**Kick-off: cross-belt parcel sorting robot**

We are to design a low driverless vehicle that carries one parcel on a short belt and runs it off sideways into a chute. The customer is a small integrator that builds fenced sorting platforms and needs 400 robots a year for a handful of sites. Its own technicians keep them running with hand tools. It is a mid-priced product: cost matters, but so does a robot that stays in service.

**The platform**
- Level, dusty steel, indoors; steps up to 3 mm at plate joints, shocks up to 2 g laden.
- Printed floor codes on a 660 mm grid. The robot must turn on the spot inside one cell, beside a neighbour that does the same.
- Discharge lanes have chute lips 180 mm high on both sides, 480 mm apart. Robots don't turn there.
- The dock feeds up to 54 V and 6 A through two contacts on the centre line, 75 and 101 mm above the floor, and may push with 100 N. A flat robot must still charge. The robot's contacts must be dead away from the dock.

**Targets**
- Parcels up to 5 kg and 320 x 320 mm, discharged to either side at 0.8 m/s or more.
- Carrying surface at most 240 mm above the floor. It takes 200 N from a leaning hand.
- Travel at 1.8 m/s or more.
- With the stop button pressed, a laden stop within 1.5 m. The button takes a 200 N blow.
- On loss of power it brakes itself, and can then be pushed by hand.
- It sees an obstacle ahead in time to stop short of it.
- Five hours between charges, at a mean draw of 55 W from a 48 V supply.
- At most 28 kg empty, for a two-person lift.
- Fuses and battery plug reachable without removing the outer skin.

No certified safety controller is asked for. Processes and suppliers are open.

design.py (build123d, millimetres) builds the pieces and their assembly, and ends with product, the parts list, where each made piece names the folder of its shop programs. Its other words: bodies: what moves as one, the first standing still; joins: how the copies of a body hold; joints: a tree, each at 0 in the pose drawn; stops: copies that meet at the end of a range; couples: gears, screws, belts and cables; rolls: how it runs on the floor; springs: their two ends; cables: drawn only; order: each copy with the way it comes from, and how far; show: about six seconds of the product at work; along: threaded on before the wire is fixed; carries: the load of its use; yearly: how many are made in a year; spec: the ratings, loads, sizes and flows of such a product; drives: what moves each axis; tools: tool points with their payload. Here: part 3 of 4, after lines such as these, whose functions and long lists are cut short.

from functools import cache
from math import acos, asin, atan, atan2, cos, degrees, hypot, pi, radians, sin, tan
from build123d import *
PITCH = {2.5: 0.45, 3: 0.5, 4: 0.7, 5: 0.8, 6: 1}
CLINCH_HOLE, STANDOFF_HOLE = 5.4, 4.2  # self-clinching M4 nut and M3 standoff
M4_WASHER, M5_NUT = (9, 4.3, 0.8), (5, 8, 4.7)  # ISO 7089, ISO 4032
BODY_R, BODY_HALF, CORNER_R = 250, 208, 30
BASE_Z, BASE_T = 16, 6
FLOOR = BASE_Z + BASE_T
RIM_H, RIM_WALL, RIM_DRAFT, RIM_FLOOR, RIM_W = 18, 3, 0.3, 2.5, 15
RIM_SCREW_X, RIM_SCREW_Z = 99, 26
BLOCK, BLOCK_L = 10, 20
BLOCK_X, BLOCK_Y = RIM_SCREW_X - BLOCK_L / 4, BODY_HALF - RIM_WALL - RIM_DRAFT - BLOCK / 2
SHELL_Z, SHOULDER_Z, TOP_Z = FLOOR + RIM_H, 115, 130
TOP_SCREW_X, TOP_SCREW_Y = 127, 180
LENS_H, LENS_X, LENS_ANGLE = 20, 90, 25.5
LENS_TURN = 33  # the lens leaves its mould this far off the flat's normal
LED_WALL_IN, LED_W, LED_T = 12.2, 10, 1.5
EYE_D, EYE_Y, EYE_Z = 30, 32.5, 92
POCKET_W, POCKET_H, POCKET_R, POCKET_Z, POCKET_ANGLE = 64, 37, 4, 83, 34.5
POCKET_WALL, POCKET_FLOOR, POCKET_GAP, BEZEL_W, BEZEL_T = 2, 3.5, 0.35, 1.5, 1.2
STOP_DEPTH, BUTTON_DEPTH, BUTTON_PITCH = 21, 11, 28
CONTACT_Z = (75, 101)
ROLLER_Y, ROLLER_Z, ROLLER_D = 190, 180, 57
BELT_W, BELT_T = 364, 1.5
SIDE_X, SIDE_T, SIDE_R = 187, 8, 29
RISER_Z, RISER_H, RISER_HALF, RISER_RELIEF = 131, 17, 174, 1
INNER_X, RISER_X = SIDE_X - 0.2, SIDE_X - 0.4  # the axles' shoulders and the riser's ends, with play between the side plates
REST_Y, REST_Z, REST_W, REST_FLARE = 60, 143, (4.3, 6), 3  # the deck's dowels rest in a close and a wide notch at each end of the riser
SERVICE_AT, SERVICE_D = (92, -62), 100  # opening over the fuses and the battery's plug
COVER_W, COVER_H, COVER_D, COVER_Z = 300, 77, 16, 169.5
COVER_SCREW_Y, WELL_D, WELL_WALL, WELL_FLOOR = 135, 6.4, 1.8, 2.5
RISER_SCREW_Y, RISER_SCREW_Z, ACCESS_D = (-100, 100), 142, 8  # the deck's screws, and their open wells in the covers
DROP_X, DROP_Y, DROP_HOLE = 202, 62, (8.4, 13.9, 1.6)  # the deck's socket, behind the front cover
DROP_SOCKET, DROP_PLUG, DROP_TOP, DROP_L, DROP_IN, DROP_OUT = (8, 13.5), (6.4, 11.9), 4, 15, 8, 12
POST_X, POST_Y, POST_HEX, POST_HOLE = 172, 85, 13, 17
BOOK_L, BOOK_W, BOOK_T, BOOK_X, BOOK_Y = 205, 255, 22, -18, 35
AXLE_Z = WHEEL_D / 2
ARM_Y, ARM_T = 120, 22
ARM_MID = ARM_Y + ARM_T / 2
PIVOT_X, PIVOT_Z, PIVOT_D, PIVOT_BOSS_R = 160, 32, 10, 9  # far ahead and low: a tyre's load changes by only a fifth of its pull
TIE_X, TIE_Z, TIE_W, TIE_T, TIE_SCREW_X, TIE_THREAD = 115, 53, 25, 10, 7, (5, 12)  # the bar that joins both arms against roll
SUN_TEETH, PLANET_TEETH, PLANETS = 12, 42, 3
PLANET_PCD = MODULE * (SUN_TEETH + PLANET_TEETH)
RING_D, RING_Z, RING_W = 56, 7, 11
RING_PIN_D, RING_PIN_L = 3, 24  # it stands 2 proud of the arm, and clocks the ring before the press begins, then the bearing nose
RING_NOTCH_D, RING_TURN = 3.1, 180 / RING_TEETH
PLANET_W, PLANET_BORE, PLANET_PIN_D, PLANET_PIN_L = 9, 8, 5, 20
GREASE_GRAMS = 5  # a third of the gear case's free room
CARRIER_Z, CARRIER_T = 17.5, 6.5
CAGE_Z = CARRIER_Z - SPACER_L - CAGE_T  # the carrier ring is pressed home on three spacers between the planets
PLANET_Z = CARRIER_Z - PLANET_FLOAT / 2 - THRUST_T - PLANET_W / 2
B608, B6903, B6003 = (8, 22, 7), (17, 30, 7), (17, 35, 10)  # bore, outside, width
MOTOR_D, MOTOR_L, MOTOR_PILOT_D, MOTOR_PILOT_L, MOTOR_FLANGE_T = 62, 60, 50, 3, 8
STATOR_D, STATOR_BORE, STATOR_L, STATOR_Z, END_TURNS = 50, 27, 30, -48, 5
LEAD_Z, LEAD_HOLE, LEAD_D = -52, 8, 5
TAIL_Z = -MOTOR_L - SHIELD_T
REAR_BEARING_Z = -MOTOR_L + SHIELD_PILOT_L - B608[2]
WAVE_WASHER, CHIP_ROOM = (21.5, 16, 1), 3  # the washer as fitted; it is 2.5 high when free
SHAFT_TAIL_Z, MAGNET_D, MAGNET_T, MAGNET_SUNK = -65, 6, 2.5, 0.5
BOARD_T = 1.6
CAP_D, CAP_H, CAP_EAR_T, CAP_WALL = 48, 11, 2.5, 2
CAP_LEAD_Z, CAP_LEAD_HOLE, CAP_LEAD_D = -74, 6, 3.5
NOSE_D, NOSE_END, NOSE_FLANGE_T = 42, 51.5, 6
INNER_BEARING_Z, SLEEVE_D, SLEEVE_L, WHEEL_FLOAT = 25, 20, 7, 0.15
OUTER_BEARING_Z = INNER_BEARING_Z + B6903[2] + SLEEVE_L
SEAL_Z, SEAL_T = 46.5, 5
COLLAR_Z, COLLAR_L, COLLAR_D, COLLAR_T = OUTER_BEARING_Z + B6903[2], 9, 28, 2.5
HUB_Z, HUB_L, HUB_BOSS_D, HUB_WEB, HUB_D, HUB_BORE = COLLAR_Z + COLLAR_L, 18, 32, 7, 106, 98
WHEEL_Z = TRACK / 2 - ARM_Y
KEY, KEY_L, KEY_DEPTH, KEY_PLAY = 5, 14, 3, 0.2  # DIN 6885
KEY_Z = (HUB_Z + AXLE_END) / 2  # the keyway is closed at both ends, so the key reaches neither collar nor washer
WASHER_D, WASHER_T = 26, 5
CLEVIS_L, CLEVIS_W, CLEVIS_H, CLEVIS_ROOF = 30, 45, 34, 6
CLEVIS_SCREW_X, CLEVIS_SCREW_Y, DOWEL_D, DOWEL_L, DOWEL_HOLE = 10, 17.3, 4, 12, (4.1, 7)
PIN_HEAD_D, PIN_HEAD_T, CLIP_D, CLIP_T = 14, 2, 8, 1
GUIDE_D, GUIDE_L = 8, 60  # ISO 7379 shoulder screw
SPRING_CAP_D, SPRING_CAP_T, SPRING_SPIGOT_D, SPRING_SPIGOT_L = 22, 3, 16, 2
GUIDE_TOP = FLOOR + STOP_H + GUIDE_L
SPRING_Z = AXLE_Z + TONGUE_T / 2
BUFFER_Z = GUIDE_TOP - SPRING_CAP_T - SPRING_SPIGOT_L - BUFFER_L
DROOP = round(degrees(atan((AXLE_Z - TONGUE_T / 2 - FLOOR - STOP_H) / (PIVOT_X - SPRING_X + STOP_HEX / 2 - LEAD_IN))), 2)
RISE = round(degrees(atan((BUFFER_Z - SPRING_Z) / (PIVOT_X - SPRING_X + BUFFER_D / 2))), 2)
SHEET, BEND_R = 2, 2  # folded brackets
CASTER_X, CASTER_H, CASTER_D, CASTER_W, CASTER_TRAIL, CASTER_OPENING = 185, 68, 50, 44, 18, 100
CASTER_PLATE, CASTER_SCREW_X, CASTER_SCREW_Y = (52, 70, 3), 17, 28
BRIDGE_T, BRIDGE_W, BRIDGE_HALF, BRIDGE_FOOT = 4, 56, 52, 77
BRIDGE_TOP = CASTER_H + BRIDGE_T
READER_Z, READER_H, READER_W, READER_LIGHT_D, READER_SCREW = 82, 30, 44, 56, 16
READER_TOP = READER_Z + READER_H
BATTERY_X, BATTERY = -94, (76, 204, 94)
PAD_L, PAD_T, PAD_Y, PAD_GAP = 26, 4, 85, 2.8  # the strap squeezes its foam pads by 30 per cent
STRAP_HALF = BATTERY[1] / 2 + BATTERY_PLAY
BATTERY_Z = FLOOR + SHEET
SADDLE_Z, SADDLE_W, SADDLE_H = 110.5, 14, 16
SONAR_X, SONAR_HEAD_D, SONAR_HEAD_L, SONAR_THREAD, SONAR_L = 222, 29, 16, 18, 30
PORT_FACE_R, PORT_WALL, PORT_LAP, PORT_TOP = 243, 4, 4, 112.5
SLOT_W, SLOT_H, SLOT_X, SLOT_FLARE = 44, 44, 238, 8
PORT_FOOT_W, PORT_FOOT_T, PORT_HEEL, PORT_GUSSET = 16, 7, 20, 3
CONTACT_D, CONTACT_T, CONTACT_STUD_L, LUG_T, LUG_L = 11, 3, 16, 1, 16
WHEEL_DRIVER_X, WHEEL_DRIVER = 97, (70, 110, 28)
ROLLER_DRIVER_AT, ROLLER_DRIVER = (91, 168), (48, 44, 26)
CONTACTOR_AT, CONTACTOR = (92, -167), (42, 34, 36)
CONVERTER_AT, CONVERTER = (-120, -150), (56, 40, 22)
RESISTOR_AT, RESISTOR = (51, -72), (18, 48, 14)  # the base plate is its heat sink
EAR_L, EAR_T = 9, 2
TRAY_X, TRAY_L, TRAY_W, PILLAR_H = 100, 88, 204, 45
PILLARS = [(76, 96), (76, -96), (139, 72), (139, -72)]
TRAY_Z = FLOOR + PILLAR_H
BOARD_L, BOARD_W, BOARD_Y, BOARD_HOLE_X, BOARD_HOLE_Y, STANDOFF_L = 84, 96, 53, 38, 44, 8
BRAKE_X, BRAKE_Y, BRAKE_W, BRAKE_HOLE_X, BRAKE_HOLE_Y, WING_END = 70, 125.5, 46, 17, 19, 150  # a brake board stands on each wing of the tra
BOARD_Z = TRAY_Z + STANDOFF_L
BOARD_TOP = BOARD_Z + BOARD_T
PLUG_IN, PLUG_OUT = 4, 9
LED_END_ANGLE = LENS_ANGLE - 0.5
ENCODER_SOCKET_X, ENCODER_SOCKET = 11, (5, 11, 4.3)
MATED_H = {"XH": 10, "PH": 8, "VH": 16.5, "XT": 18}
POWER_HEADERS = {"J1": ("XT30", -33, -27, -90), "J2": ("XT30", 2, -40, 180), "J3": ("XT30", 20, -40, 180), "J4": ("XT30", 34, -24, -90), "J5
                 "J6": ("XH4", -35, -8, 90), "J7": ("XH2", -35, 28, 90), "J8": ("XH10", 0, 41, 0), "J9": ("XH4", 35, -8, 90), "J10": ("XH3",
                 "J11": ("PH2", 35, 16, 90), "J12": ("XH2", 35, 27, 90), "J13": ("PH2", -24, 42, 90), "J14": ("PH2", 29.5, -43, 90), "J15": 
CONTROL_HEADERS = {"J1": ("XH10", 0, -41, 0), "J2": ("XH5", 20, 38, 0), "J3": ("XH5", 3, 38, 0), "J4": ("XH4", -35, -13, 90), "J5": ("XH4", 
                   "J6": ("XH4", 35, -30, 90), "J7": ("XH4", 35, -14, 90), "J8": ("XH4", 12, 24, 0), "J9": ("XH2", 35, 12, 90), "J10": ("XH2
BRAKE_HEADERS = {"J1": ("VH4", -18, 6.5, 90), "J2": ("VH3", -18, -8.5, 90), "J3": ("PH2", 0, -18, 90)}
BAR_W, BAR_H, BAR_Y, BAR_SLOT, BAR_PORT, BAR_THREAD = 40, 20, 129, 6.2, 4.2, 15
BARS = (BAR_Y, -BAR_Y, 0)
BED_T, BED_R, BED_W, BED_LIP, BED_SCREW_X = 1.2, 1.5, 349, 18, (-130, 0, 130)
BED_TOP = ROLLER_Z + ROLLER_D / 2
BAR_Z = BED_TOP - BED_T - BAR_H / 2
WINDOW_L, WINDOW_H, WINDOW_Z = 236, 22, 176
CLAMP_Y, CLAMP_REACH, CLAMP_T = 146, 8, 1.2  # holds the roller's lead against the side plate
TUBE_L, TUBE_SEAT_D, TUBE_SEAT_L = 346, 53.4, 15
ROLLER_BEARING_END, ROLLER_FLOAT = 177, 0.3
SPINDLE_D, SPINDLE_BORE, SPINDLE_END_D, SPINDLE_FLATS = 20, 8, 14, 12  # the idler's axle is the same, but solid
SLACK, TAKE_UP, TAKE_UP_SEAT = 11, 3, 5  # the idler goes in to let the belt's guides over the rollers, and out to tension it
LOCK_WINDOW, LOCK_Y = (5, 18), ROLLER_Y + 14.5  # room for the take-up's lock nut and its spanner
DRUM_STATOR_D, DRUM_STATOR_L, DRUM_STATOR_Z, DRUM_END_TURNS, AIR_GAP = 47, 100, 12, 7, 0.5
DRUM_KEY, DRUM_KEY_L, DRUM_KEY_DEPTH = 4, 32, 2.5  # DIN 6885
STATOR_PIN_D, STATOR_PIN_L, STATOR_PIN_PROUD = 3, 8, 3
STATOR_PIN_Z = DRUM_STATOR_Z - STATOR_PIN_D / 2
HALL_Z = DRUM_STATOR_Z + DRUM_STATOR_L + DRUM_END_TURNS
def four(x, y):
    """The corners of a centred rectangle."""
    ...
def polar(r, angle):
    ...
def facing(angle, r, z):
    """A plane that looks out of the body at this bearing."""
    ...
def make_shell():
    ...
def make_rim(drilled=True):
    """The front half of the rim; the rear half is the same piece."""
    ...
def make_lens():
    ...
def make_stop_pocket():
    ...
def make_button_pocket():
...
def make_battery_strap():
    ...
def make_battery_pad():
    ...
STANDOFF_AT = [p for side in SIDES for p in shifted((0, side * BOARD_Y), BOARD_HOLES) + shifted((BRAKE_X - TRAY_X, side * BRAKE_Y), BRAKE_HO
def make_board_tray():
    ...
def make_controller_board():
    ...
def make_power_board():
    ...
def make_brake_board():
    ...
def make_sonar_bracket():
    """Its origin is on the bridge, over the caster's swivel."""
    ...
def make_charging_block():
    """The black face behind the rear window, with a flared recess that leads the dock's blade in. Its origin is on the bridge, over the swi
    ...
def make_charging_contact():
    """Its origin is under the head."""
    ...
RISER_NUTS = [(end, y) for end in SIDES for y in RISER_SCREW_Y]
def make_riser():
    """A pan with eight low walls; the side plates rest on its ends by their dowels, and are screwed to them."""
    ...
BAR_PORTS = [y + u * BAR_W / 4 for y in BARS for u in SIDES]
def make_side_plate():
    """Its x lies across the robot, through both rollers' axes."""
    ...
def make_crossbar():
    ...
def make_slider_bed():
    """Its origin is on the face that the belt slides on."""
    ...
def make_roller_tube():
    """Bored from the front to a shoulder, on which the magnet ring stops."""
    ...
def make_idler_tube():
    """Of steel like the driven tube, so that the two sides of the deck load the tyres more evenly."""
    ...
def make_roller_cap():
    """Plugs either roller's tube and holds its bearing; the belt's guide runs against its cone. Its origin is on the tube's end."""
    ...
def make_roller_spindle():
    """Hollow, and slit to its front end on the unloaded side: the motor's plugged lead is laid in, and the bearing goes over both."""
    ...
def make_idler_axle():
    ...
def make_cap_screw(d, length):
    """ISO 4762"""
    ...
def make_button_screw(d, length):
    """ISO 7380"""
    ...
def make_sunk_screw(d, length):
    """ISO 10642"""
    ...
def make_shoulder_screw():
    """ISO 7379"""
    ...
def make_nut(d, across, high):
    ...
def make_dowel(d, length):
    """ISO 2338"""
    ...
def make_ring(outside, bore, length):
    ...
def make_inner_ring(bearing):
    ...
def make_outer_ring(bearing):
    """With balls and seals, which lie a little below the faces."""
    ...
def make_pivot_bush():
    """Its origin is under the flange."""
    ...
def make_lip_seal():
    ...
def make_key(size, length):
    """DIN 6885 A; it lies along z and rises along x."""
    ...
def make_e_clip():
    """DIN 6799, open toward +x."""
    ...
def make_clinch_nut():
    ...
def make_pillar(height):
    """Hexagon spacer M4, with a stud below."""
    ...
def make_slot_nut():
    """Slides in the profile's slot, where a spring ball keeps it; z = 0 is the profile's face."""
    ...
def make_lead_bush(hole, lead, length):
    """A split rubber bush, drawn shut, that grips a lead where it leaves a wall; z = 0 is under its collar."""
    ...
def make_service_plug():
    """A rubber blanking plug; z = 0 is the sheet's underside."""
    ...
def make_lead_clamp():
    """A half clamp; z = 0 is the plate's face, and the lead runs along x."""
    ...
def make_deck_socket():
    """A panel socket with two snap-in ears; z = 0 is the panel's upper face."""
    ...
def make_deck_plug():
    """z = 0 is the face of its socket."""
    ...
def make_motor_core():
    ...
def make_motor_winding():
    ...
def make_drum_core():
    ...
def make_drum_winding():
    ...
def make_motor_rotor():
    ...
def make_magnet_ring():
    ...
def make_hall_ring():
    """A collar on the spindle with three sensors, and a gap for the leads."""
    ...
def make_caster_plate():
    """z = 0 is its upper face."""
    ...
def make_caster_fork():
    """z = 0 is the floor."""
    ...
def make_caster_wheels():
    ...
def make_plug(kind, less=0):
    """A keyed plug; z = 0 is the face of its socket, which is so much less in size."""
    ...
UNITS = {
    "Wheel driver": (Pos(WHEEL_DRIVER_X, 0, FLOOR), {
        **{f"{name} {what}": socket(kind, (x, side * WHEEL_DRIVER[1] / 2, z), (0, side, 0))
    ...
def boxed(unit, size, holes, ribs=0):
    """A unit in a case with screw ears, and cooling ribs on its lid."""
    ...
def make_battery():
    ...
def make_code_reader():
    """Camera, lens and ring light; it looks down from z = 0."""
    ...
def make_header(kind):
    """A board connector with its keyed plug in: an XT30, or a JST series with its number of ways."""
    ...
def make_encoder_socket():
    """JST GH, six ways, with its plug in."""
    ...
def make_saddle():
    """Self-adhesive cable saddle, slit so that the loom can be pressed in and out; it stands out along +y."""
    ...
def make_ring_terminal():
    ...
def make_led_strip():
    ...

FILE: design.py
def make_sonar():
    """It looks out through a front opening; z = 0 is the shoulder behind its head."""
    with BuildPart() as sonar:
        revolve(turned((0, SONAR_HEAD_L - 1), (10, SONAR_HEAD_L - 1), (12, SONAR_HEAD_L - 3), (20, SONAR_HEAD_L - 3), (24, SONAR_HEAD_L), (SONAR_HEAD_D, SONAR_HEAD_L, 0.8),
                       (SONAR_HEAD_D, 0), (SONAR_THREAD, 0), (SONAR_THREAD, -SONAR_L, 0.5), (0, -SONAR_L)), Axis.Z)
    return sonar.part


STOP_BODY_L, BUTTON_BODY_L = 36, 24


def make_stop_switch():
    """z = 0 is the panel's face."""
    with BuildPart() as switch:
        revolve(turned((0, 2), (16.1, 2), (16.1, 7), (25, 7), (28, 0), (22, 0), (22, -14), (20, -14), (20, -STOP_BODY_L, 1), (0, -STOP_BODY_L)), Axis.Z)
    return switch.part


def make_stop_mushroom():
    """It stands in the left pocket."""
    with BuildPart() as mushroom:
        with BuildSketch(Plane.XZ):
            with BuildLine():
                Polyline((0, 19), (0, 2), (8, 2), (8, 11), (14.5, 11), (14.5, 16))
                TangentArc((0, 19), (14.5, 16), tangent=(1, 0))
            make_face()
        revolve(axis=Axis.Z)
    return mushroom.part


def make_push_button():
    """It stands in the right pocket; z = 0 is the panel's face."""
    with BuildPart() as button:
        revolve(turned((0, 5), (13, 5, 0.5), (13, 2.5), (17, 2.5), (18, 0), (16, 0), (16, -14), (14, -14), (14, -BUTTON_BODY_L, 1), (0, -BUTTON_BODY_L)), Axis.Z)
    return button.part


# ---------------------------------------------------------------- places

DRIVES = [Pos(0, side * ARM_Y, AXLE_Z) * Rot(-90 * side, 0, 0) for side in SIDES]
PIVOTS = [Pos(PIVOT_X, side * ARM_MID, PIVOT_Z) * Rot(-90 * side, 0, 0) for side in SIDES]
ROLLER, IDLER = (facing(0, 0, ROLLER_Z).location * Pos(side * ROLLER_Y, 0, 0) for side in SIDES)
ENDS = [Rot(0, 0, 0), Rot(0, 0, 180)]
CORNERS = [Rot(0, 0, 0), Rot(180, 0, 0), Rot(0, 0, 180), Rot(0, 180, 0)]
FLIP = Rot(180, 0, 0)
CASTERS = [Pos(end * CASTER_X, 0, 0) for end in SIDES]
BRIDGES = [end * Pos(CASTER_X, 0, 0) for end in ENDS]
LENS_Z = SHELL_Z + LENS_H / 2
STOP_PLACE = facing(POCKET_ANGLE, BODY_R - STOP_DEPTH, POCKET_Z).location
BUTTON_PLACES = [facing(-POCKET_ANGLE, BODY_R - BUTTON_DEPTH, POCKET_Z).location * Pos(side * BUTTON_PITCH / 2, 0, 0) for side in SIDES]
SONAR_PLACES = [facing(0, SONAR_X, EYE_Z).location * Pos(side * EYE_Y, 0, 0) for side in SIDES]
CONTACT_PLACES = [facing(180, SLOT_X, z).location for z in CONTACT_Z]
COVER_PLACES = [facing(angle, SIDE_X + SIDE_T, COVER_Z).location for angle in (0, 180)]
CLAMP_PLACE = facing(180, -SIDE_X, ROLLER_Z).location * Pos(-CLAMP_Y, 0, 0) * Rot(0, 0, 180)
BED_PLACES = [Pos(x, side * (BAR_Y + BAR_W / 2), BAR_Z) * Rot(-90 * side, 0, 0) for side in SIDES for x in BED_SCREW_X]

BOARDS = {"Controller board-1": (Pos(TRAY_X, BOARD_Y, BOARD_Z), CONTROL_HEADERS), "Power board-1": (Pos(TRAY_X, -BOARD_Y, BOARD_Z), POWER_HEADERS),
          **{f"Brake board-{k}": (Pos(BRAKE_X, side * BRAKE_Y, BOARD_Z), BRAKE_HEADERS) for k, side in enumerate(SIDES, 1)}}
HEADERS = [(board_name, ref, kind, place * Pos(x, y, BOARD_T) * Rot(0, 0, turn))
           for board_name, (place, table) in BOARDS.items() for ref, (kind, x, y, turn) in table.items()]
PLUGS = [(unit, name, kind, place * at) for unit, (place, table) in UNITS.items() for name, (kind, at) in table.items()]


def in_drives(piece, *places):
    """Copies for the left drive, then for the right one."""
    return [drive * place * piece for drive in DRIVES for place in places or [Pos()]]


def at_z(z, points, turn=Rot()):
    return [Pos(x, y, z) * turn for x, y in points]


def copies(piece, places):
    return [place * piece for place in places]


def roller_ends(roller, z):
    return [roller * turn * Pos(0, 0, z) for turn in (Rot(), FLIP)]


def headers(kind):
    return [place * make_header(kind) for _, _, k, place in HEADERS if k == kind]


def plugs(kind):
    return [place * make_plug(kind) for _, _, k, place in PLUGS if k == kind]


if __name__ == "__main__":
    MOTOR_BEARINGS = Pos(0, 0, -B608[2]), Pos(0, 0, REAR_BEARING_Z)
    WHEEL_BEARINGS = Pos(0, 0, INNER_BEARING_Z), Pos(0, 0, OUTER_BEARING_Z)
    PLANET_TURNS = [Rot(0, 0, 360 * k / PLANETS) * Pos(PLANET_PCD / 2, 0, PLANET_Z) for k in range(PLANETS)]
    ROLLER_BEARINGS, IDLER_BEARINGS = (roller_ends(roller, ROLLER_BEARING_END - B6003[2]) for roller in (ROLLER, IDLER))
    CASTER_SEATS = [c * p for c in CASTERS for p in at_z(CASTER_H - CASTER_PLATE[2], four(CASTER_SCREW_X, CASTER_SCREW_Y), FLIP)]
    PORT_SEATS = [BRIDGES[1] * p for p in at_z(BRIDGE_TOP + PORT_FOOT_T, MOUNT_HOLES)]
    STUDS = [p * Pos(0, 0, -PORT_WALL) * FLIP for p in CONTACT_PLACES]
    assembly = Compound(children=[
        # chassis
        Pos(0, 0, BASE_Z) * make_base_plate(),  # Base plate-1
        *copies(make_clevis(), at_z(FLOOR, [(PIVOT_X, side * ARM_MID) for side in SIDES])),  # Clevis
        *copies(make_dowel(DOWEL_D, DOWEL_L), at_z(BASE_Z, DOWEL_AT)),  # Clevis dowel
        *copies(make_cap_screw(4, 40), at_z(FLOOR + CLEVIS_H, CLEVIS_SCREW_AT)),  # Clevis screw
        *copies(make_pivot_pin(), [p * Pos(0, 0, CLEVIS_W / 2) for p in PIVOTS]),  # Pivot pin
        *copies(make_e_clip(), [p * Pos(0, 0, -CLEVIS_W / 2 - CLIP_T - 0.12) * Rot(0, 0, 180) for p in PIVOTS]),  # Pivot clip
        *copies(make_stop_post(), at_z(FLOOR, STOP_AT)),  # Stop post
        *copies(make_sunk_screw(6, 16), at_z(BASE_Z, BASE_SUNK[6], FLIP)),  # Post screw
        *copies(make_spring(), at_z(SPRING_Z, STOP_AT)),  # Spring
        *copies(make_spring_cap(), at_z(GUIDE_TOP - SPRING_CAP_T, STOP_AT)),  # Spring cap
        *copies(make_buffer(), at_z(BUFFER_Z, STOP_AT)),  # Buffer
        *copies(make_shoulder_screw(), at_z(GUIDE_TOP, STOP_AT)),  # Guide screw
        # wheel drives
        DRIVES[0] * make_swing_arm(),  # Swing arm-1
        DRIVES[1] * make_right_swing_arm(),  # Right swing arm-1
        Pos(0, 0, TIE_Z) * make_tie_bar(),  # Tie bar-1
        *copies(make_cap_screw(5, 20), at_z(TIE_Z + TIE_T, TIE_SCREW_AT)),  # Tie screw
        *copies(make_pivot_bush(), [p * turn * Pos(0, 0, ARM_T / 2) for p in PIVOTS for turn in (FLIP, Rot())]),  # Pivot bush
        *in_drives(make_ring_gear(), Pos(0, 0, RING_Z) * Rot(0, 0, RING_TURN)),  # Ring gear
        *in_drives(make_dowel(RING_PIN_D, RING_PIN_L), Pos(RING_D / 2, 0, 0)),  # Ring pin
        *in_drives(make_motor_housing()),  # Motor housing
        *in_drives(make_motor_core(), Pos(0, 0, STATOR_Z)),  # Motor stator
        *in_drives(make_motor_winding(), Pos(0, 0, STATOR_Z)),  # Motor winding
        *in_drives(make_lead_bush(LEAD_HOLE, LEAD_D, 5.5), Pos(MOTOR_D / 2, 0, LEAD_Z) * Rot(0, 90, 0)),  # Motor lead bush
        *in_drives(make_motor_shaft()),  # Motor shaft
        *in_drives(make_motor_rotor(), Pos(0, 0, STATOR_Z)),  # Motor rotor
        *in_drives(make_inner_ring(B608), *MOTOR_BEARINGS),  # Motor bearing inner
        *in_drives(make_outer_ring(B608), *MOTOR_BEARINGS),  # Motor bearing outer
        *in_drives(make_dowel(MAGNET_D, MAGNET_T), Pos(0, 0, SHAFT_TAIL_Z + MAGNET_SUNK - MAGNET_T)),  # Encoder magnet
        *in_drives(make_ring(*WAVE_WASHER), Pos(0, 0, REAR_BEARING_Z - WAVE_WASHER[2])),  # Wave washer
        *in_drives(make_end_shield()),  # End shield
        *in_drives(make_cap_screw(3, 16), *at_z(TAIL_Z, SHIELD_HOLES, FLIP)),  # Shield screw
        *in_drives(make_encoder_board(), Pos(0, 0, TAIL_Z - BOARD_T)),  # Encoder board
        *in_drives(make_encoder_socket(), Pos(ENCODER_SOCKET_X, 0, TAIL_Z - BOARD_T)),  # Encoder socket
        *in_drives(make_button_screw(2.5, 6), *at_z(TAIL_Z - BOARD_T, ENCODER_HOLES, FLIP)),  # Encoder screw
        *in_drives(make_encoder_cap(), Pos(0, 0, TAIL_Z)),  # Encoder cap
        *in_drives(make_lead_bush(CAP_LEAD_HOLE, CAP_LEAD_D, 2.5), Pos(CAP_D / 2, 0, CAP_LEAD_Z) * Rot(0, 90, 0)),  # Encoder lead bush
        *in_drives(make_button_screw(3, 8), *at_z(TAIL_Z - CAP_EAR_T, CAP_HOLES, FLIP)),  # Cap screw
        *in_drives(make_planet(), *[p * Rot(0, 0, 180 / PLANET_TEETH) for p in PLANET_TURNS]),  # Planet gear
        *in_drives(make_planet_bush(), *[p * Pos(0, 0, PLANET_W / 2) for p in PLANET_TURNS]),  # Planet bush
        *in_drives(make_dowel(PLANET_PIN_D, PLANET_PIN_L), *at_z(CARRIER_Z + CARRIER_T - PLANET_PIN_L, PLANET_PLACES)),  # Planet pin
        *in_drives(make_carrier_spacer(), *at_z(CARRIER_Z, SPACER_PLACES)),  # Carrier spacer
        *in_drives(make_carrier_ring(), Pos(0, 0, CAGE_Z)),  # Carrier ring
        *in_drives(make_gear_grease()),  # Gear grease
        *in_drives(make_carrier_shaft()),  # Carrier shaft
        *in_drives(make_bearing_nose()),  # Bearing nose
        *in_drives(make_inner_ring(B6903), *WHEEL_BEARINGS),  # Wheel bearing inner
        *in_drives(make_outer_ring(B6903), *WHEEL_BEARINGS),  # Wheel bearing outer
        *in_drives(make_sleeve(), Pos(0, 0, OUTER_BEARING_Z - SLEEVE_L)),  # Sleeve
        *in_drives(make_seal_collar(), Pos(0, 0, COLLAR_Z)),  # Seal collar
        *in_drives(make_lip_seal(), Pos(0, 0, SEAL_Z)),  # Lip seal
        *in_drives(make_cap_screw(4, 35), *at_z(ARM_T + NOSE_FLANGE_T, FLANGE_HOLES)),  # Drive screw
        *in_drives(make_key(KEY, KEY_L), Pos(B6903[0] / 2 - KEY_DEPTH, 0, KEY_Z)),  # Wheel key
        *in_drives(make_wheel_hub(), Pos(0, 0, WHEEL_Z)),  # Wheel hub
        *in_drives(make_tyre(), Pos(0, 0, WHEEL_Z)),  # Tyre
        *in_drives(make_wheel_washer(), Pos(0, 0, HUB_Z + HUB_L)),  # Wheel washer
        *in_drives(make_sunk_screw(6, 16), Pos(0, 0, HUB_Z + HUB_L + WASHER_T)),  # Wheel screw
        # casters
        *copies(make_caster_bridge(), [b * Pos(0, 0, FLOOR) for b in BRIDGES]),  # Caster bridge
        *copies(make_button_screw(4, 10), at_z(FLOOR + BRIDGE_T, BRIDGE_SCREW_AT)),  # Bridge screw
        *copies(make_caster_plate(), [c * Pos(0, 0, CASTER_H) for c in CASTERS]),  # Caster plate
        *copies(make_caster_fork(), CASTERS),  # Caster fork
        *copies(make_caster_wheels(), [c * Pos(-CASTER_TRAIL, 0, CASTER_D / 2) * Rot(90, 0, 0) for c in CASTERS]),  # Caster wheels
        *copies(make_button_screw(4, 8), CASTER_SEATS),  # Caster screw
        # sensors and supply
        *copies(make_pillar(READER_TOP - FLOOR), at_z(FLOOR, READER_FOOT_AT)),  # Reader pillar
        Pos(0, 0, READER_TOP) * make_reader_bracket(),  # Reader bracket-1
        UNITS["Code reader"][0] * make_code_reader(),  # Code reader-1
        *copies(make_button_screw(3, 6), at_z(READER_TOP + SHEET, four(READER_SCREW, READER_SCREW))),  # Reader screw
        *copies(make_button_screw(4, 8), at_z(READER_TOP + SHEET, READER_FOOT_AT)),  # Bracket screw
        Pos(BATTERY_X, 0, FLOOR) * make_battery_tray(),  # Battery tray-1
        UNITS["Battery"][0] * make_battery(),  # Battery-1
        *copies(make_battery_pad(), at_z(BATTERY_Z + BATTERY[2] + PAD_GAP - PAD_T, [(BATTERY_X, side * PAD_Y) for side in SIDES])),  # Battery pad
        Pos(BATTERY_X, 0, BATTERY_Z) * make_battery_strap(),  # Battery strap-1
        *copies(make_button_screw(4, 10), at_z(BATTERY_Z + SHEET, STRAP_SCREW_AT)),  # Strap screw
        *copies(make_saddle(), [Pos(BATTERY_X, 0, SADDLE_Z) * end * Pos(0, STRAP_HALF + SHEET, 0) for end in ENDS]),  # Cable saddle
        BRIDGES[0] * Pos(0, 0, BRIDGE_TOP) * make_sonar_bracket(),  # Sonar bracket-1
        *copies(make_button_screw(4, 6), [BRIDGES[0] * p for p in at_z(BRIDGE_TOP + SHEET, MOUNT_HOLES)]),  # Sonar bracket screw
        *copies(make_sonar(), SONAR_PLACES),  # Sonar
        *copies(make_nut(SONAR_THREAD, 24, 4), [p * Pos(0, 0, -SHEET - 4) for p in SONAR_PLACES]),  # Sonar nut
        BRIDGES[1] * Pos(0, 0, BRIDGE_TOP) * make_charging_block(),  # Charging block-1
        *copies(make_ring(*M4_WASHER), PORT_SEATS),  # Charging block washer
        *copies(make_button_screw(4, 12), [p * Pos(0, 0, M4_WASHER[2]) for p in PORT_SEATS]),  # Charging block screw
        *copies(make_charging_contact(), CONTACT_PLACES),  # Charging contact
        *copies(make_ring_terminal(), [p * Pos(0, 0, M5_NUT[2]) for p in STUDS]),  # Ring terminal
        *copies(make_nut(*M5_NUT), [p * Pos(0, 0, z) * Rot(0, 0, 30) for z in (0, M5_NUT[2] + LUG_T) for p in STUDS]),  # Contact nut
        # drivers and boards
        UNITS["Wheel driver"][0] * boxed("Wheel driver", WHEEL_DRIVER, WHEEL_DRIVER_EARS, 15),  # Wheel driver-1
        UNITS["Roller driver"][0] * boxed("Roller driver", ROLLER_DRIVER, ears(ROLLER_DRIVER)),  # Roller driver-1
        UNITS["Contactor"][0] * boxed("Contactor", CONTACTOR, ears(CONTACTOR)),  # Contactor-1
        UNITS["Converter"][0] * boxed("Converter", CONVERTER, ears(CONVERTER)),  # Converter-1
        UNITS["Braking resistor"][0] * boxed("Braking resistor", RESISTOR, RESISTOR_EARS),  # Braking resistor-1
        *copies(make_button_screw(3, 8), at_z(FLOOR + EAR_T, UNIT_SCREW_AT)),  # Unit screw
        *plugs("power"),  # Power plug
        *plugs("signal"),  # Signal plug
        *copies(make_pillar(PILLAR_H), at_z(FLOOR, PILLAR_AT)),  # Pillar
        Pos(TRAY_X, 0, TRAY_Z) * make_board_tray(),  # Board tray-1
        *copies(make_button_screw(4, 8), at_z(TRAY_Z + SHEET, PILLARS)),  # Tray screw
        *copies(make_ring(STANDOFF_HOLE, 3, STANDOFF_L), at_z(TRAY_Z, shifted((TRAY_X, 0), STANDOFF_AT))),  # Standoff
        BOARDS["Controller board-1"][0] * make_controller_board(),  # Controller board-1
        BOARDS["Power board-1"][0] * make_power_board(),  # Power board-1
        *copies(make_brake_board(), [BOARDS[f"Brake board-{k}"][0] for k in (1, 2)]),  # Brake board
        *copies(make_button_screw(3, 6), at_z(BOARD_TOP, shifted((TRAY_X, 0), STANDOFF_AT))),  # Board screw
        *headers("XT30"),  # XT30 connector
        *headers("XH2"),  # XH2 connector
        *headers("XH3"),  # XH3 connector
        *headers("XH4"),  # XH4 connector
        *headers("XH5"),  # XH5 connector
        *headers("XH10"),  # XH10 connector
        *headers("PH2"),  # PH2 connector
        *headers("VH3"),  # VH3 connector
        *headers("VH4"),  # VH4 connector
        # rim and shell
        *copies(make_deck_post(), at_z(FLOOR, four(POST_X, POST_Y))),  # Deck post
        *copies(make_shell_post(), at_z(FLOOR, four(TOP_SCREW_X, TOP_SCREW_Y))),  # Shell post
        *copies(make_rim_block(), [Pos(x, y, FLOOR) * ENDS[x < 0] for x, y in four(BLOCK_X, BLOCK_Y)]),  # Rim block
        *copies(make_button_screw(4, 16), at_z(FLOOR + BLOCK, BLOCK_SCREW_AT)),  # Block screw
        *copies(make_sunk_screw(4, 12), at_z(BASE_Z, BASE_SUNK[4], FLIP)),  # Base screw
        *copies(make_rim(), [end * Pos(0, 0, FLOOR) for end in ENDS]),  # Rim
        *copies(make_button_screw(3, 8), at_z(FLOOR + RIM_FLOOR, RIM_FOOT_AT)),  # Rim foot screw
        *copies(make_button_screw(3, 10), [Pos(x, y, RIM_SCREW_Z) * Rot(-90 if y > 0 else 90, 0, 0) for x, y in four(RIM_SCREW_X, BODY_HALF - 0.03)]),  # Rim screw
        *copies(make_led_strip(), [Pos(0, 0, LENS_Z) * corner for corner in CORNERS]),  # LED strip
        Pos(0, 0, SHELL_Z) * make_shell(),  # Shell-1
        *copies(make_button_screw(4, 10), at_z(TOP_Z, four(TOP_SCREW_X, TOP_SCREW_Y))),  # Shell screw
        *copies(make_lens(), [Pos(0, 0, LENS_Z) * corner * Rot(0, 0, -LENS_TURN) for corner in CORNERS]),  # Lens
        Pos(0, 0, POCKET_Z) * Rot(0, 0, POCKET_ANGLE) * make_stop_pocket(),  # Stop pocket-1
        Pos(0, 0, POCKET_Z) * Rot(0, 0, -POCKET_ANGLE) * make_button_pocket(),  # Button pocket-1
        STOP_PLACE * make_stop_switch(),  # Stop switch-1
        STOP_PLACE * make_stop_mushroom(),  # Stop mushroom-1
        STOP_PLACE * Pos(0, 0, -POCKET_FLOOR - 4) * make_nut(22, 27, 4),  # Stop nut-1
        BUTTON_PLACES[0] * make_push_button(),  # Power button-1
        BUTTON_PLACES[1] * make_push_button(),  # Reset button-1
        *copies(make_nut(16, 19, 3), [p * Pos(0, 0, -POCKET_FLOOR - 3) for p in BUTTON_PLACES]),  # Button nut
        Pos(DROP_X, DROP_Y, TOP_Z) * make_deck_socket(),  # Deck socket-1
        Pos(DROP_X, DROP_Y, TOP_Z + DROP_TOP) * make_deck_plug(),  # Deck plug-1
        # deck
        Pos(0, 0, RISER_Z) * make_riser(),  # Riser-1
        *copies(make_button_screw(6, 12), at_z(RISER_Z + SHEET, four(POST_X, POST_Y))),  # Riser screw
        *copies(make_clinch_nut(), [Pos(end * (RISER_X - SHEET), y, RISER_SCREW_Z) * Rot(0, -90 * end, 0) for end, y in RISER_NUTS]),  # Clinch nut
        Pos(*SERVICE_AT, RISER_Z) * make_service_plug(),  # Service plug-1
        *copies(make_side_plate(), [facing(0, x, ROLLER_Z).location for x in (SIDE_X, -SIDE_X - SIDE_T)]),  # Side plate
        *copies(make_dowel(DOWEL_D, DOWEL_L), [Pos(end * (SIDE_X + SIDE_T), side * REST_Y, REST_Z) * Rot(0, -90 * end, 0) for end in SIDES for side in SIDES]),  # Deck dowel
        *copies(make_cap_screw(4, 12), [Pos(end * (SIDE_X + SIDE_T), y, RISER_SCREW_Z) * Rot(0, 90 * end, 0) for end, y in RISER_NUTS]),  # Deck screw
        *copies(make_crossbar(), [facing(0, 0, BAR_Z).location * Pos(y, 0, 0) for y in BARS]),  # Crossbar
        *copies(make_cap_screw(5, 20), [Pos(end * (SIDE_X + SIDE_T), y, BAR_Z) * Rot(0, 90 * end, 0) for end in SIDES for y in BAR_PORTS]),  # Crossbar screw
        Pos(0, 0, BED_TOP) * make_slider_bed(),  # Slider bed-1
        *copies(make_slot_nut(), BED_PLACES),  # Slot nut
        *copies(make_button_screw(4, 6), [p * Pos(0, 0, BED_T) for p in BED_PLACES]),  # Bed screw
        ROLLER * make_roller_spindle(),  # Roller spindle-1
        ROLLER * Pos(DRUM_KEY_DEPTH - SPINDLE_D / 2, 0, DRUM_STATOR_Z + DRUM_STATOR_L / 2) * Rot(0, 0, 180) * make_key(DRUM_KEY, DRUM_KEY_L),  # Stator key-1
        ROLLER * Pos(0, SPINDLE_D / 2 + STATOR_PIN_PROUD, STATOR_PIN_Z) * Rot(90, 0, 0) * make_dowel(STATOR_PIN_D, STATOR_PIN_L),  # Stator pin-1
        ROLLER * Pos(0, 0, DRUM_STATOR_Z) * make_drum_core(),  # Roller stator-1
        ROLLER * Pos(0, 0, DRUM_STATOR_Z) * make_drum_winding(),  # Roller winding-1
        ROLLER * Pos(0, 0, HALL_Z) * make_hall_ring(),  # Hall sensor ring-1
        ROLLER * make_roller_tube(),  # Roller tube-1
        ROLLER * Pos(0, 0, DRUM_STATOR_Z) * make_magnet_ring(),  # Magnet ring-1
        *copies(make_roller_cap(), roller_ends(ROLLER, TUBE_L / 2) + roller_ends(IDLER, TUBE_L / 2)),  # Roller cap
        *copies(make_inner_ring(B6003), ROLLER_BEARINGS + IDLER_BEARINGS),  # Roller bearing inner
        *copies(make_outer_ring(B6003), ROLLER_BEARINGS + IDLER_BEARINGS),  # Roller bearing outer
        CLAMP_PLACE * make_lead_clamp(),  # Lead clamp-1
        CLAMP_PLACE * Pos(0, CLAMP_REACH, CLAMP_T) * make_button_screw(3, 8),  # Clamp screw-1
        IDLER * make_idler_axle(),  # Idler axle-1
        IDLER * make_idler_tube(),  # Idler tube-1
        *copies(make_cap_screw(4, 25), [Pos(end * (SIDE_X + SIDE_T / 2), TAKE_UP_SEAT - ROLLER_Y - SIDE_R, ROLLER_Z) * Rot(90, 0, 0) for end in SIDES]),  # Take-up screw

        *copies(make_nut(4, 7, 3.2), [Pos(end * (SIDE_X + SIDE_T / 2), -LOCK_Y, ROLLER_Z) * Rot(-90, 0, 30) for end in SIDES]),  # Lock nut
        Pos(0, 0, ROLLER_Z) * make_belt(),  # Belt-1
        *copies(make_deck_cover(), COVER_PLACES),  # Deck cover
        *copies(make_cap_screw(3, 10), [c * p for c in COVER_PLACES for p in at_z(WELL_FLOOR, COVER_WELLS)]),  # Cover screw
        Pos(BOOK_X, BOOK_Y, BED_TOP + BELT_T) * make_book(),  # Book-1
    ])


# ---------------------------------------------------------------- wiring

def lead(d, finish, *corners, start=()):
    """A cable along straight runs whose corners are rounded to a good three diameters; start: its first points, on a moving body."""
    points, radius = [Vector(c) for c in corners], 3.1 * d
    ways = [(b - a).normalized() for a, b in zip(points, points[1:])]
    through = [] if start else [(points[0], ways[0])]
    for p, a, b in zip(points[1:], ways, ways[1:]):
        half = radians(a.get_angle(b)) / 2
        through += [(p - a * (radius * tan(half)), a), (p + (b - a).normalized() * (radius / cos(half) - radius), (a + b).normalized()), (p + b * (radius * tan(half)), b)]
    through.append((points[-1], ways[-1]))
    kept = [now for now, after in zip(through, through[1:]) if (now[0] - after[0]).length > 1] + through[-1:]
    return {"d": d, "finish": finish, "through": [*start, *(["frame", [round(v, 2) for v in p], [round(v, 4) for v in w]] for p, w in kept)]}


def twin(colours, *corners, d=1.6, apart=2.5):
    """Two wires side by side, from a connector whose pins lie in a row along y; they lie flat in each bend."""
    points, across = [Vector(c) for c in corners], [Vector(0, 1, 0)]
    for a, b, c in zip(points, points[1:], points[2:]):
        normal = (b - a).cross(c - b).normalized()
        across.append(normal if normal.dot(across[-1]) >= 0 else -normal)
    across.append(across[-1])
    return [lead(d, f"{colour} plastic", *(p + n * (side * apart / 2) for p, n in zip(points, across))) for colour, side in zip(colours, SIDES)]


def off_header(board_name, ref, z):
    """From a board's connector straight up to height z."""
    kind, place = next(h[2:] for h in HEADERS if h[:2] == (board_name, ref))
    x, y, _ = place.position
    return [(x, y, BOARD_TOP + MATED_H[kind[:2]]), (x, y, z)]


def power(ref, z):
    return off_header("Power board-1", ref, z)


def control(ref, z):
    return off_header("Controller board-1", ref, z)


def into(place, z, run):
    """The last straight run of a cable, along the z axis of place, to z."""
    return [(place * Pos(0, 0, z + run)).position, (place * Pos(0, 0, z)).position]


def into_plug(unit, name, run):
    return into(next(p[3] for p in PLUGS if p[:2] == (unit, name)), PLUG_OUT, run)


def into_strip(end, side):
    x, y = polar(BODY_R - LED_WALL_IN + LED_T / 3, LED_END_ANGLE)
    dx, dy = polar(16, LED_END_ANGLE - 90)
    return [(end * (x + dx), side * (y + dy), LENS_Z), (end * x, side * y, LENS_Z)]


def motor_leads(name, side, brake):
    """Phases and encoder of one wheel motor, each with a loop that follows the arm; the phases reach the driver by way of the brake board."""
    y, tail = side * (ARM_Y + LEAD_Z), side * (ARM_Y + CAP_LEAD_Z)
    encoder, phases = into_plug("Wheel driver", f"{name} encoder", 13), into_plug("Wheel driver", f"{name} motor", 45)
    foot = (ARCH_X, y, AXLE_Z + 16)
    return [lead(LEAD_D, "orange plastic", foot, (ARCH_X, y, ARCH_Z), *off_header(brake, "J2", ARCH_Z)[::-1],
                 start=[["arms", *point[1:]] for point in lead(LEAD_D, None, (22.5, y, AXLE_Z), (ARCH_X, y, AXLE_Z), foot)["through"]]),
            lead(LEAD_D, "orange plastic", *off_header(brake, "J1", ARCH_Z), (phases[0].X, phases[0].Y, ARCH_Z), *phases),
            lead(CAP_LEAD_D, "grey plastic", (30, tail, AXLE_Z), (encoder[0].X, tail, AXLE_Z), (encoder[0].X, encoder[0].Y, AXLE_Z), *encoder,
                 start=[["arms", [x, tail, AXLE_Z], [1, 0, 0]] for x in (ENCODER_SOCKET_X + ENCODER_SOCKET[0] / 2, 28)])]


LOOM_Z = READER_TOP + SHEET + 2.2  # the looms lie on the reader's bracket, clear of the motors, and run on along both sides of the battery
LAMP_Y, CHARGE_Y, LOGIC_Y = (STRAP_HALF + SHEET + out for out in (3.6, 7.1, 13.7))
ARCH_X, ARCH_Z = 48.5, 109  # the motors' leads rise between the reader's bracket and the tray
LUG_X = -SLOT_X + PORT_WALL + M5_NUT[2] + 2.2
GAP_X = SIDE_X - LEAD_D / 2
LAMP = ("blue", "black")


def into_battery(name, z):
    """Over the looms at height z, and down through the bracket's notch."""
    turn, end = into_plug("Battery", name, 6)
    return [(turn.X + 22, turn.Y, z), turn, end]


CABLES = [
    lead(5.5, "red plastic", *power("J1", 121.5), *into_battery("supply", 121.5)),
    lead(5.5, "red plastic", *power("J2", 121), *into_plug("Contactor", "poles", 54)),
    lead(5.5, "red plastic", *power("J3", 112), (140, -127, 112), (135, -113, 35), *into_plug("Wheel driver", "supply", 18)),
    lead(4.5, "white plastic", *power("J15", 110), *into_plug("Braking resistor", "lead", 65)),
    lead(4.5, "red plastic", *power("J4", 114), (122, -50, 114), (122, 60, 114), *into_plug("Roller driver", "supply", 57)),
    *[lead(3, colour, (LUG_X, -LUG_L, z), (LUG_X, -27, z), (-200, -27, z + 2), (-150 - out, -45, LOOM_Z), (-150 - out, -CHARGE_Y - out, LOOM_Z), (12 + 2 * out, -CHARGE_Y - out, LOOM_Z),
           *[(x, y + 2.5 - 1.5 * out, h) for x, y, h in power("J5", LOOM_Z)[::-1]])
      for colour, z, out in zip(("black plastic", "red plastic"), CONTACT_Z, (0, 3.2))],
    lead(3.5, "black plastic", *power("J6", 100), (55, -LOGIC_Y, LOOM_Z), (-120, -LOGIC_Y, LOOM_Z), *into_plug("Converter", "lead", LOOM_Z - 53)),
    lead(3.5, "grey plastic", *power("J8", 102), *control("J1", 102)[::-1]),
    lead(3.5, "black plastic", *power("J9", 99), (143, -78, 99), *into(BUTTON_PLACES[0], -BUTTON_BODY_L, -24)),
    *twin(("white", "black"), *power("J10", 101), (158, -62, 101), *into(BUTTON_PLACES[1], -BUTTON_BODY_L, -12)),
    *twin(("yellow", "black"), *power("J11", 120), *into_plug("Contactor", "coil", 53), d=1.4, apart=2),
    *twin(("yellow", "black"), *power("J13", 100), *off_header("Brake board-1", "J3", 100)[::-1], d=1.4, apart=2),
    *twin(("yellow", "black"), *power("J14", 97), (118, -116, 97), *off_header("Brake board-2", "J3", 97)[::-1], d=1.4, apart=2),
    *twin(LAMP, *power("J12", 97), (163, -40, 97), (170, -66, 75), (202, -72, LENS_Z), *into_strip(1, -1)),
    *twin(LAMP, *control("J9", 97), (160, 65, 97), (175, 66, 70), (202, 72, LENS_Z), *into_strip(1, 1)),
    *(wire for first, side in ((control("J10", LOOM_Z), 1), (power("J7", LOOM_Z), -1))
      for wire in twin(LAMP, *first, (12, side * LAMP_Y, LOOM_Z), (-135, side * LAMP_Y, LOOM_Z), (-160, side * LAMP_Y, 85), (-190, side * 104, 62), (-200, side * 80, LENS_Z),
                       *into_strip(-1, side))),
    lead(3.5, "violet plastic", *control("J2", 99), (134, 112, 99), (134, 112, 38), *into_plug("Wheel driver", "bus", 26)),
    lead(3.5, "violet plastic", *control("J3", 117), *into_plug("Roller driver", "bus", 60)),
    lead(3.5, "grey plastic", *control("J4", 102), *into_plug("Code reader", "lead", 14)),
    lead(3.5, "grey plastic", *control("J5", 120), *into_battery("bus", 120)),
    lead(3.5, "grey plastic", *control("J6", 99), (154, 20, 99), *into(SONAR_PLACES[1], -SONAR_L, -22)),
    lead(3.5, "grey plastic", *control("J7", 99), (157, 39, 99), *into(SONAR_PLACES[0], -SONAR_L, -17)),
    *twin(("yellow", "yellow"), *control("J8", 98), (132, 91, 98), *into(STOP_PLACE, -STOP_BODY_L, -11), d=2.4, apart=3.6),
    *motor_leads("left", 1, "Brake board-1"), *motor_leads("right", -1, "Brake board-2"),
    lead(LEAD_D, "black rubber", (HALL_Z, ROLLER_Y - 17, ROLLER_Z), (131, ROLLER_Y - 17, ROLLER_Z), (154, ROLLER_Y, ROLLER_Z), (GAP_X, ROLLER_Y, ROLLER_Z),
         (GAP_X, 110, ROLLER_Z), (DROP_X, 84, WINDOW_Z), (DROP_X, DROP_Y, WINDOW_Z), (DROP_X, DROP_Y, TOP_Z + DROP_TOP + DROP_OUT)),
    lead(LEAD_D, "black rubber", (DROP_X, DROP_Y, TOP_Z + DROP_TOP - DROP_L), (DROP_X, DROP_Y, 103), (178, 118, 103), *into_plug("Roller driver", "motor", 46)),
]


# ---------------------------------------------------------------- product

def made(name, material, finish, **more):
    return {name: {"folder": name.lower().replace(" ", "_"), "material": material, "finish": finish, **more}}


def bought(name, what, finish=None, grams=None, **more):
    return {name: {"bought": what, **({"finish": finish} if finish else {}), **({"grams": grams} if grams else {}), **more}}


def thread(d, z0, z1, male=False, x=0, y=0, pitch=None):
    return {"male": male, "d": d, "pitch": pitch or PITCH[d], "from": [x, y, z0], "to": [x, y, z1]}


def named(name, *numbers):
    return [f"{name}-{k}" for k in numbers]


def every(name, count, group=0):
    """The copies of one group, where each group has count of them."""
    return named(name, *range(group * count + 1, group * count + count + 1))


def put(what, way=None, travel=40, **more):
    return {"put": [what] if isinstance(what, str) else what, **({"from": list(way), "travel": travel} if way else {}), **more}


def group(name, *steps):
    return {"group": name, "steps": list(steps)}


def rings(name, k):
    return [f"{name} bearing inner-{k}", f"{name} bearing outer-{k}"]


ALU, ALU_SHEET, TURNING_STEEL, GEAR_STEEL = "aluminium 6061-T6", "aluminium 5052-H32", "free-cutting steel 11SMnPb30", "case-hardening steel 16MnCr5"
BLACK, DECK_BLACK, DARK_STEEL, ANODISED = "#1e1e21 plastic", "#29292c paint", "blackened steel", "black anodised aluminium"
WHEEL_STATOR = "frameless brushless motor stator 50 x 30, 48 V 100 W, 0.32 N m, 3000 rpm"
DRUM_STATOR = "outer-rotor brushless motor stator 47 x 100, 12 slots, with Hall sensors, 48 V 30 W, 0.9 N m, 320 rpm"
PIECES = {
    **made("Base plate", ALU, "aluminium"), **made("Clevis", ALU, "aluminium"), **made("Pivot pin", "steel C45", DARK_STEEL),
    **made("Stop post", TURNING_STEEL, "zinc steel"), **made("Spring", "spring steel", "steel"), **made("Spring cap", TURNING_STEEL, "zinc steel"),
    **made("Buffer", "TPU", "#d9a520 plastic"), **made("Swing arm", ALU, "aluminium"), **made("Right swing arm", ALU, "aluminium"),
    **made("Tie bar", "mild steel S235", "zinc steel"), **made("Ring gear", "alloy steel 42CrMo4", "steel"),
    **made("Motor housing", ALU, ANODISED), **made("Motor shaft", GEAR_STEEL, "steel"), **made("End shield", ALU, "aluminium"),
    **made("Encoder board", "FR4", "green plastic"), **made("Encoder cap", "PA12", BLACK), **made("Planet gear", GEAR_STEEL, "steel"),
    **made("Carrier ring", "mild steel S235", "steel"), **made("Carrier shaft", "steel C45", "steel"), **made("Bearing nose", ALU, "aluminium"),
    **made("Planet bush", "sintered bronze", "bronze"), **made("Carrier spacer", TURNING_STEEL, "steel"), **made("Seal collar", "steel C45", "steel"),
    **made("Sleeve", "steel C45", "steel"), **made("Wheel hub", ALU, "aluminium"), **made("Tyre", "TPU", "#232325 plastic"),
    **made("Wheel washer", TURNING_STEEL, "zinc steel"), **made("Caster bridge", "mild steel S235", "zinc steel"),
    **made("Reader bracket", ALU_SHEET, "aluminium"), **made("Battery tray", ALU_SHEET, "aluminium"), **made("Battery strap", "mild steel S235", "zinc steel"),
    **made("Battery pad", "foam", "black rubber"), **made("Sonar bracket", ALU_SHEET, "aluminium"), **made("Charging block", "PA12", BLACK),
    **made("Charging contact", "brass C360", "nickel"), **made("Board tray", ALU_SHEET, "aluminium"),
    **made("Controller board", "FR4", "green plastic"), **made("Power board", "FR4", "green plastic"), **made("Brake board", "FR4", "green plastic"),
    **made("Deck post", ALU, "aluminium"), **made("Shell post", ALU, "aluminium"), **made("Rim block", ALU, "aluminium"),
    **made("Rim", "ABS", BLACK), **made("Shell", "ABS", "#c9a66b paint"), **made("Lens", "PC", "#a5a0ff plastic"),
    **made("Stop pocket", "PA12", BLACK), **made("Button pocket", "PA12", BLACK), **made("Riser", ALU_SHEET, "#141416 paint"),
    **made("Side plate", ALU, DECK_BLACK), **made("Crossbar", "aluminium 6063-T6", "aluminium"), **made("Slider bed", "stainless steel 304", "stainless steel"),
    **made("Roller spindle", "steel C45", DARK_STEEL), **made("Roller tube", "structural steel S355", "zinc steel"), **made("Roller cap", ALU, ANODISED),
    **made("Idler axle", TURNING_STEEL, DARK_STEEL), **made("Idler tube", "mild steel S235", "zinc steel"), **made("Deck cover", "ABS", "#29292c plastic"),

    **bought("Motor stator", WHEEL_STATOR, "#55585e paint", 190),
    **bought("Motor winding", WHEEL_STATOR, "copper", 95),
    **bought("Motor rotor", "frameless brushless motor rotor 26 x 30, 10 poles", "nickel", 90),
    **bought("Roller stator", DRUM_STATOR, "#55585e paint", 620),
    **bought("Roller winding", DRUM_STATOR, "copper", 260),
    **bought("Magnet ring", "bonded NdFeB motor magnet ring 53 x 48 x 125, 16 poles, magnetised as one piece", "#404046 paint", 280),
    **bought("Hall sensor ring", DRUM_STATOR, "green plastic", 5),
    **bought("Encoder magnet", "MAGNET 6x2.5"),  # magnetised across its diameter
    **bought("Wave washer", "wave washer for a 608 bearing 21.5 x 16 x 0.2, free height 2.5, 30 N at 1", "steel", 0.3, material="spring steel"),
    **bought("Planet pin", "hardened and ground dowel pin ISO 8734 5 x 20", "steel", 3, material="bearing steel 100Cr6"),
    **{k: v for name, size in (("Motor", 608), ("Wheel", 6903), ("Roller", 6003)) for half in ("inner", "outer")
       for k, v in bought(f"{name} bearing {half}", f"BEARING {size}").items()},  # sealed, with C3 clearance
    **bought("Pivot bush", "flanged wrapped plain bush 10 x 12 x 9, PTFE lined", "bronze", 3, material="phosphor bronze"),
    **bought("Gear grease", f"synthetic EP gear grease, lithium complex, NLGI 1, DIN 51502 KPHC1N-40, {GREASE_GRAMS} g", "#c8a040 plastic", GREASE_GRAMS),
    **bought("Lip seal", "radial shaft seal 20 x 30 x 5 NBR", "black rubber", 3, material="rubber NBR"),
    **bought("Wheel key", "parallel key DIN 6885 A 5 x 5 x 14", "steel", 2, material="steel C45"),
    **bought("Stator key", "parallel key DIN 6885 A 4 x 4 x 32", "steel", 4, material="steel C45"),
    **bought("Guide screw", "shoulder screw ISO 7379 8 x 60, M6", DARK_STEEL, 31, material="alloy steel 42CrMo4", threads=[thread(6, -GUIDE_L, -GUIDE_L - 11, True)]),
    **bought("Caster plate", "twin-wheel swivel caster 50, 40 kg", "zinc steel", 80), **bought("Caster fork", "twin-wheel swivel caster 50, 40 kg", "zinc steel", 60),
    **bought("Caster wheels", "twin-wheel swivel caster 50, 40 kg", "#232325 plastic", 70),
    **bought("Belt", "endless PVC conveyor belt 939 x 364 x 1.5 with two welded V-guides 5 x 3", "#3b3b3e rubber", 650, material="rubber"),  # PVC on polyester fabric
    **bought("Battery", "lithium-ion battery pack 48 V 10 Ah, 20 A, 13s2p of 21700 cells in a vented steel case, with protection board (BMS) and thermistor", "#2a55a5 paint", 2800),
    **bought("Wheel driver", "two-channel servo driver 48 V, 2 x 10 A, CAN, with SPI absolute encoder inputs, 24 V logic supply and quick-stop input", "#303034 paint", 330),
    **bought("Roller driver", "brushless motor driver 48 V 5 A, CAN, with 24 V logic supply and quick-stop input", "#303034 paint", 90),
    **bought("Contactor", "DC contactor 60 V 30 A, coil 24 V", BLACK, 120),
    **bought("Converter", "DC-DC converter 48 V to 24 V, 36 W", "aluminium", 90),
    **bought("Braking resistor", "braking resistor 15 ohm 50 W in an aluminium case, with thermal cut-out", "aluminium", 45),
    **bought("Code reader", "floor code reader camera with ring light, 100 frames a second, 24 V 3 W, RS-485", "#303034 paint", 110,
             threads=[thread(3, READER_H, READER_H - 6, x=x, y=y) for x, y in four(READER_SCREW, READER_SCREW)]),
    **bought("Sonar", "ultrasonic distance sensor M18, 24 V, range 2 m, NPN open-collector output", "#3d3013 plastic", 35, threads=[thread(SONAR_THREAD, 0, -SONAR_L, True, pitch=1)]),
    **bought("Sonar nut", "panel nut M18 x 1", "nickel", 7, threads=[thread(SONAR_THREAD, 0, 4, pitch=1)]),
    **bought("Stop switch", "emergency stop button 22 mm, latching, 2 NC", "#5a1512 plastic", 25, threads=[thread(22, 0, -14, True, pitch=1)]),
    **bought("Stop mushroom", "emergency stop button 22 mm, latching, 2 NC", "#d0453a plastic", 7),
    **bought("Stop nut", "panel nut M22 x 1", BLACK, 3, threads=[thread(22, 0, 4, pitch=1)]),
    **bought("Power button", "latching push button switch 16 mm, 60 V 2 A, with a blue 24 V lamp", "#8f8cff plastic", 14, threads=[thread(16, 0, -14, True, pitch=1)]),
    **bought("Reset button", "momentary push button switch 16 mm", "stainless steel", 14, threads=[thread(16, 0, -14, True, pitch=1)]),
    **bought("Button nut", "panel nut M16 x 1", "nickel", 3, threads=[thread(16, 0, 3, pitch=1)]),
    **bought("LED strip", "self-adhesive blue LED strip 10 mm, 24 V 1 W", "#5a5aff plastic", 3),
    **bought("Power plug", "keyed power plug 15 A", "#3f9b4f plastic", 4), **bought("Signal plug", "keyed signal plug", "#e8e4d8 plastic", 2),
    **bought("XT30 connector", "XT30 board connector with plug, 15 A", "#e8c020 plastic", 2),
    **{k: v for ways in (2, 3, 4, 5, 10) for k, v in bought(f"XH{ways} connector", f"JST XH connector with plug, {ways} ways", "#e8e4d8 plastic", ways / 4).items()},
    **{k: v for ways in (3, 4) for k, v in bought(f"VH{ways} connector", f"JST VH connector with plug, {ways} ways, 10 A", "#e8e4d8 plastic", ways / 2).items()},
    **bought("PH2 connector", "JST PH connector with plug, 2 ways, 2 A", "#e8e4d8 plastic", 0.3),
    **bought("Encoder socket", "JST GH connector with plug, 6 ways", "#e8e4d8 plastic", 0.5),
    **bought("Ring terminal", "crimp ring terminal M5, 1.5 mm2", "nickel", 1, material="copper"),
    **bought("Cable saddle", "self-adhesive cable saddle", "#e8e4d8 plastic", 1), **bought("Lead clamp", "nylon half clamp for 5 mm cable", "#e8e4d8 plastic", 0.5),
    **bought("Motor lead bush", "split rubber cable bush 5 x 8", "black rubber", 0.4, material="rubber"),
    **bought("Encoder lead bush", "split rubber cable bush 3.5 x 6", "black rubber", 0.2, material="rubber"),
    **bought("Service plug", "rubber blanking plug for a 100 hole in 2 mm sheet", "black rubber", 22, material="rubber"),
    **bought("Deck socket", "keyed snap-in panel socket, 8 ways, pitch 3, 5 A", BLACK, 3, material="PA6"), **bought("Deck plug", "keyed plug, 8 ways, pitch 3, 5 A", BLACK, 2),
    **{k: v for name, high in (("Pillar", PILLAR_H), ("Reader pillar", READER_TOP - FLOOR))
       for k, v in bought(name, f"hexagon spacer M4 x {high}, male and female", "brass", high / 3, material="brass C360",
                          threads=[thread(4, 0, -BASE_T, True), thread(4, high, high - 9)]).items()},
    **bought("Slot nut", "slot nut M4 for slot 6, with spring ball", "zinc steel", 3, material="mild steel S235", threads=[thread(4, -0.6, -5.6)]),
    **bought("Book", "paperback book", "#e9e7e0 paint", 900, prop=True),
    **{k: v for what, names in {
        "ISO2338 4x12": ["Clevis dowel", "Deck dowel"], "ISO2338 3x24": ["Ring pin"], "ISO2338 3x8": ["Stator pin"], "DIN6799 8": ["Pivot clip"],
        "ISO4032 M4": ["Lock nut"], "ISO4032 M5": ["Contact nut"], "CLINCH M4": ["Clinch nut"], "STANDOFF M3x8": ["Standoff"], "ISO7089 M4": ["Charging block washer"],
        "ISO10642 M4x12": ["Base screw"], "ISO10642 M6x16": ["Post screw", "Wheel screw"], "ISO4762 M3x16": ["Shield screw"], "ISO4762 M4x12": ["Deck screw"],
        "ISO4762 M4x35": ["Drive screw"], "ISO4762 M4x40": ["Clevis screw"], "ISO4762 M5x20": ["Crossbar screw", "Tie screw"], "ISO7380 M4x16": ["Block screw"],
        "ISO7380 M2.5x6": ["Encoder screw"], "ISO7380 M3x6": ["Reader screw", "Board screw"], "ISO7380 M3x8": ["Unit screw", "Rim foot screw", "Cap screw", "Clamp screw"],
        "ISO7380 M4x6": ["Sonar bracket screw", "Bed screw"], "ISO7380 M4x8": ["Caster screw", "Bracket screw", "Tray screw"],
        "ISO7380 M4x10": ["Strap screw", "Bridge screw"], "ISO7380 M4x12": ["Charging block screw"], "ISO7380 M6x12": ["Riser screw"]}.items()
       for name in names for k, v in bought(name, what).items()},
    **bought("Rim screw", "ISO7380 M3x10", "stainless steel"), **bought("Shell screw", "ISO7380 M4x10", "stainless steel"),
    **bought("Cover screw", "ISO4762 M3x10", DARK_STEEL), **bought("Take-up screw", "ISO4762 M4x25", DARK_STEEL),
}

BODIES, JOINS, JOINTS, STOPS, COUPLES, SPRINGS, MOTORS, ORDER = {"frame": ["Base plate-1"]}, [], [], [], [], [], [], []
TOP, BELOW, FRONT, BACK, ACROSS = (0, 0, 1), (0, 0, -1), (1, 0, 0), (-1, 0, 0), [0, 1, 0]

# The two wheel drives. With the tie bar their arms are one sprung axle; the tyres carry 106 N (left) and 95 N, and the floor sets the angle.
# The drivers hold speed ramps of 1.5 m/s2 up and 2 m/s2 down: with 5 kg lying 65 off centre, the lighter tyre then needs a friction of 0.34
BODIES["arms"] = ["Tie bar-1", *every("Tie screw", len(TIE_SCREW_AT))]
JOINTS.append({"name": "swing", "type": "hinge", "on": "frame", "moves": "arms", "at": [PIVOT_X, 0, PIVOT_Z], "axis": ACROSS, "range": [-DROOP, RISE], "holds_by": "load"})
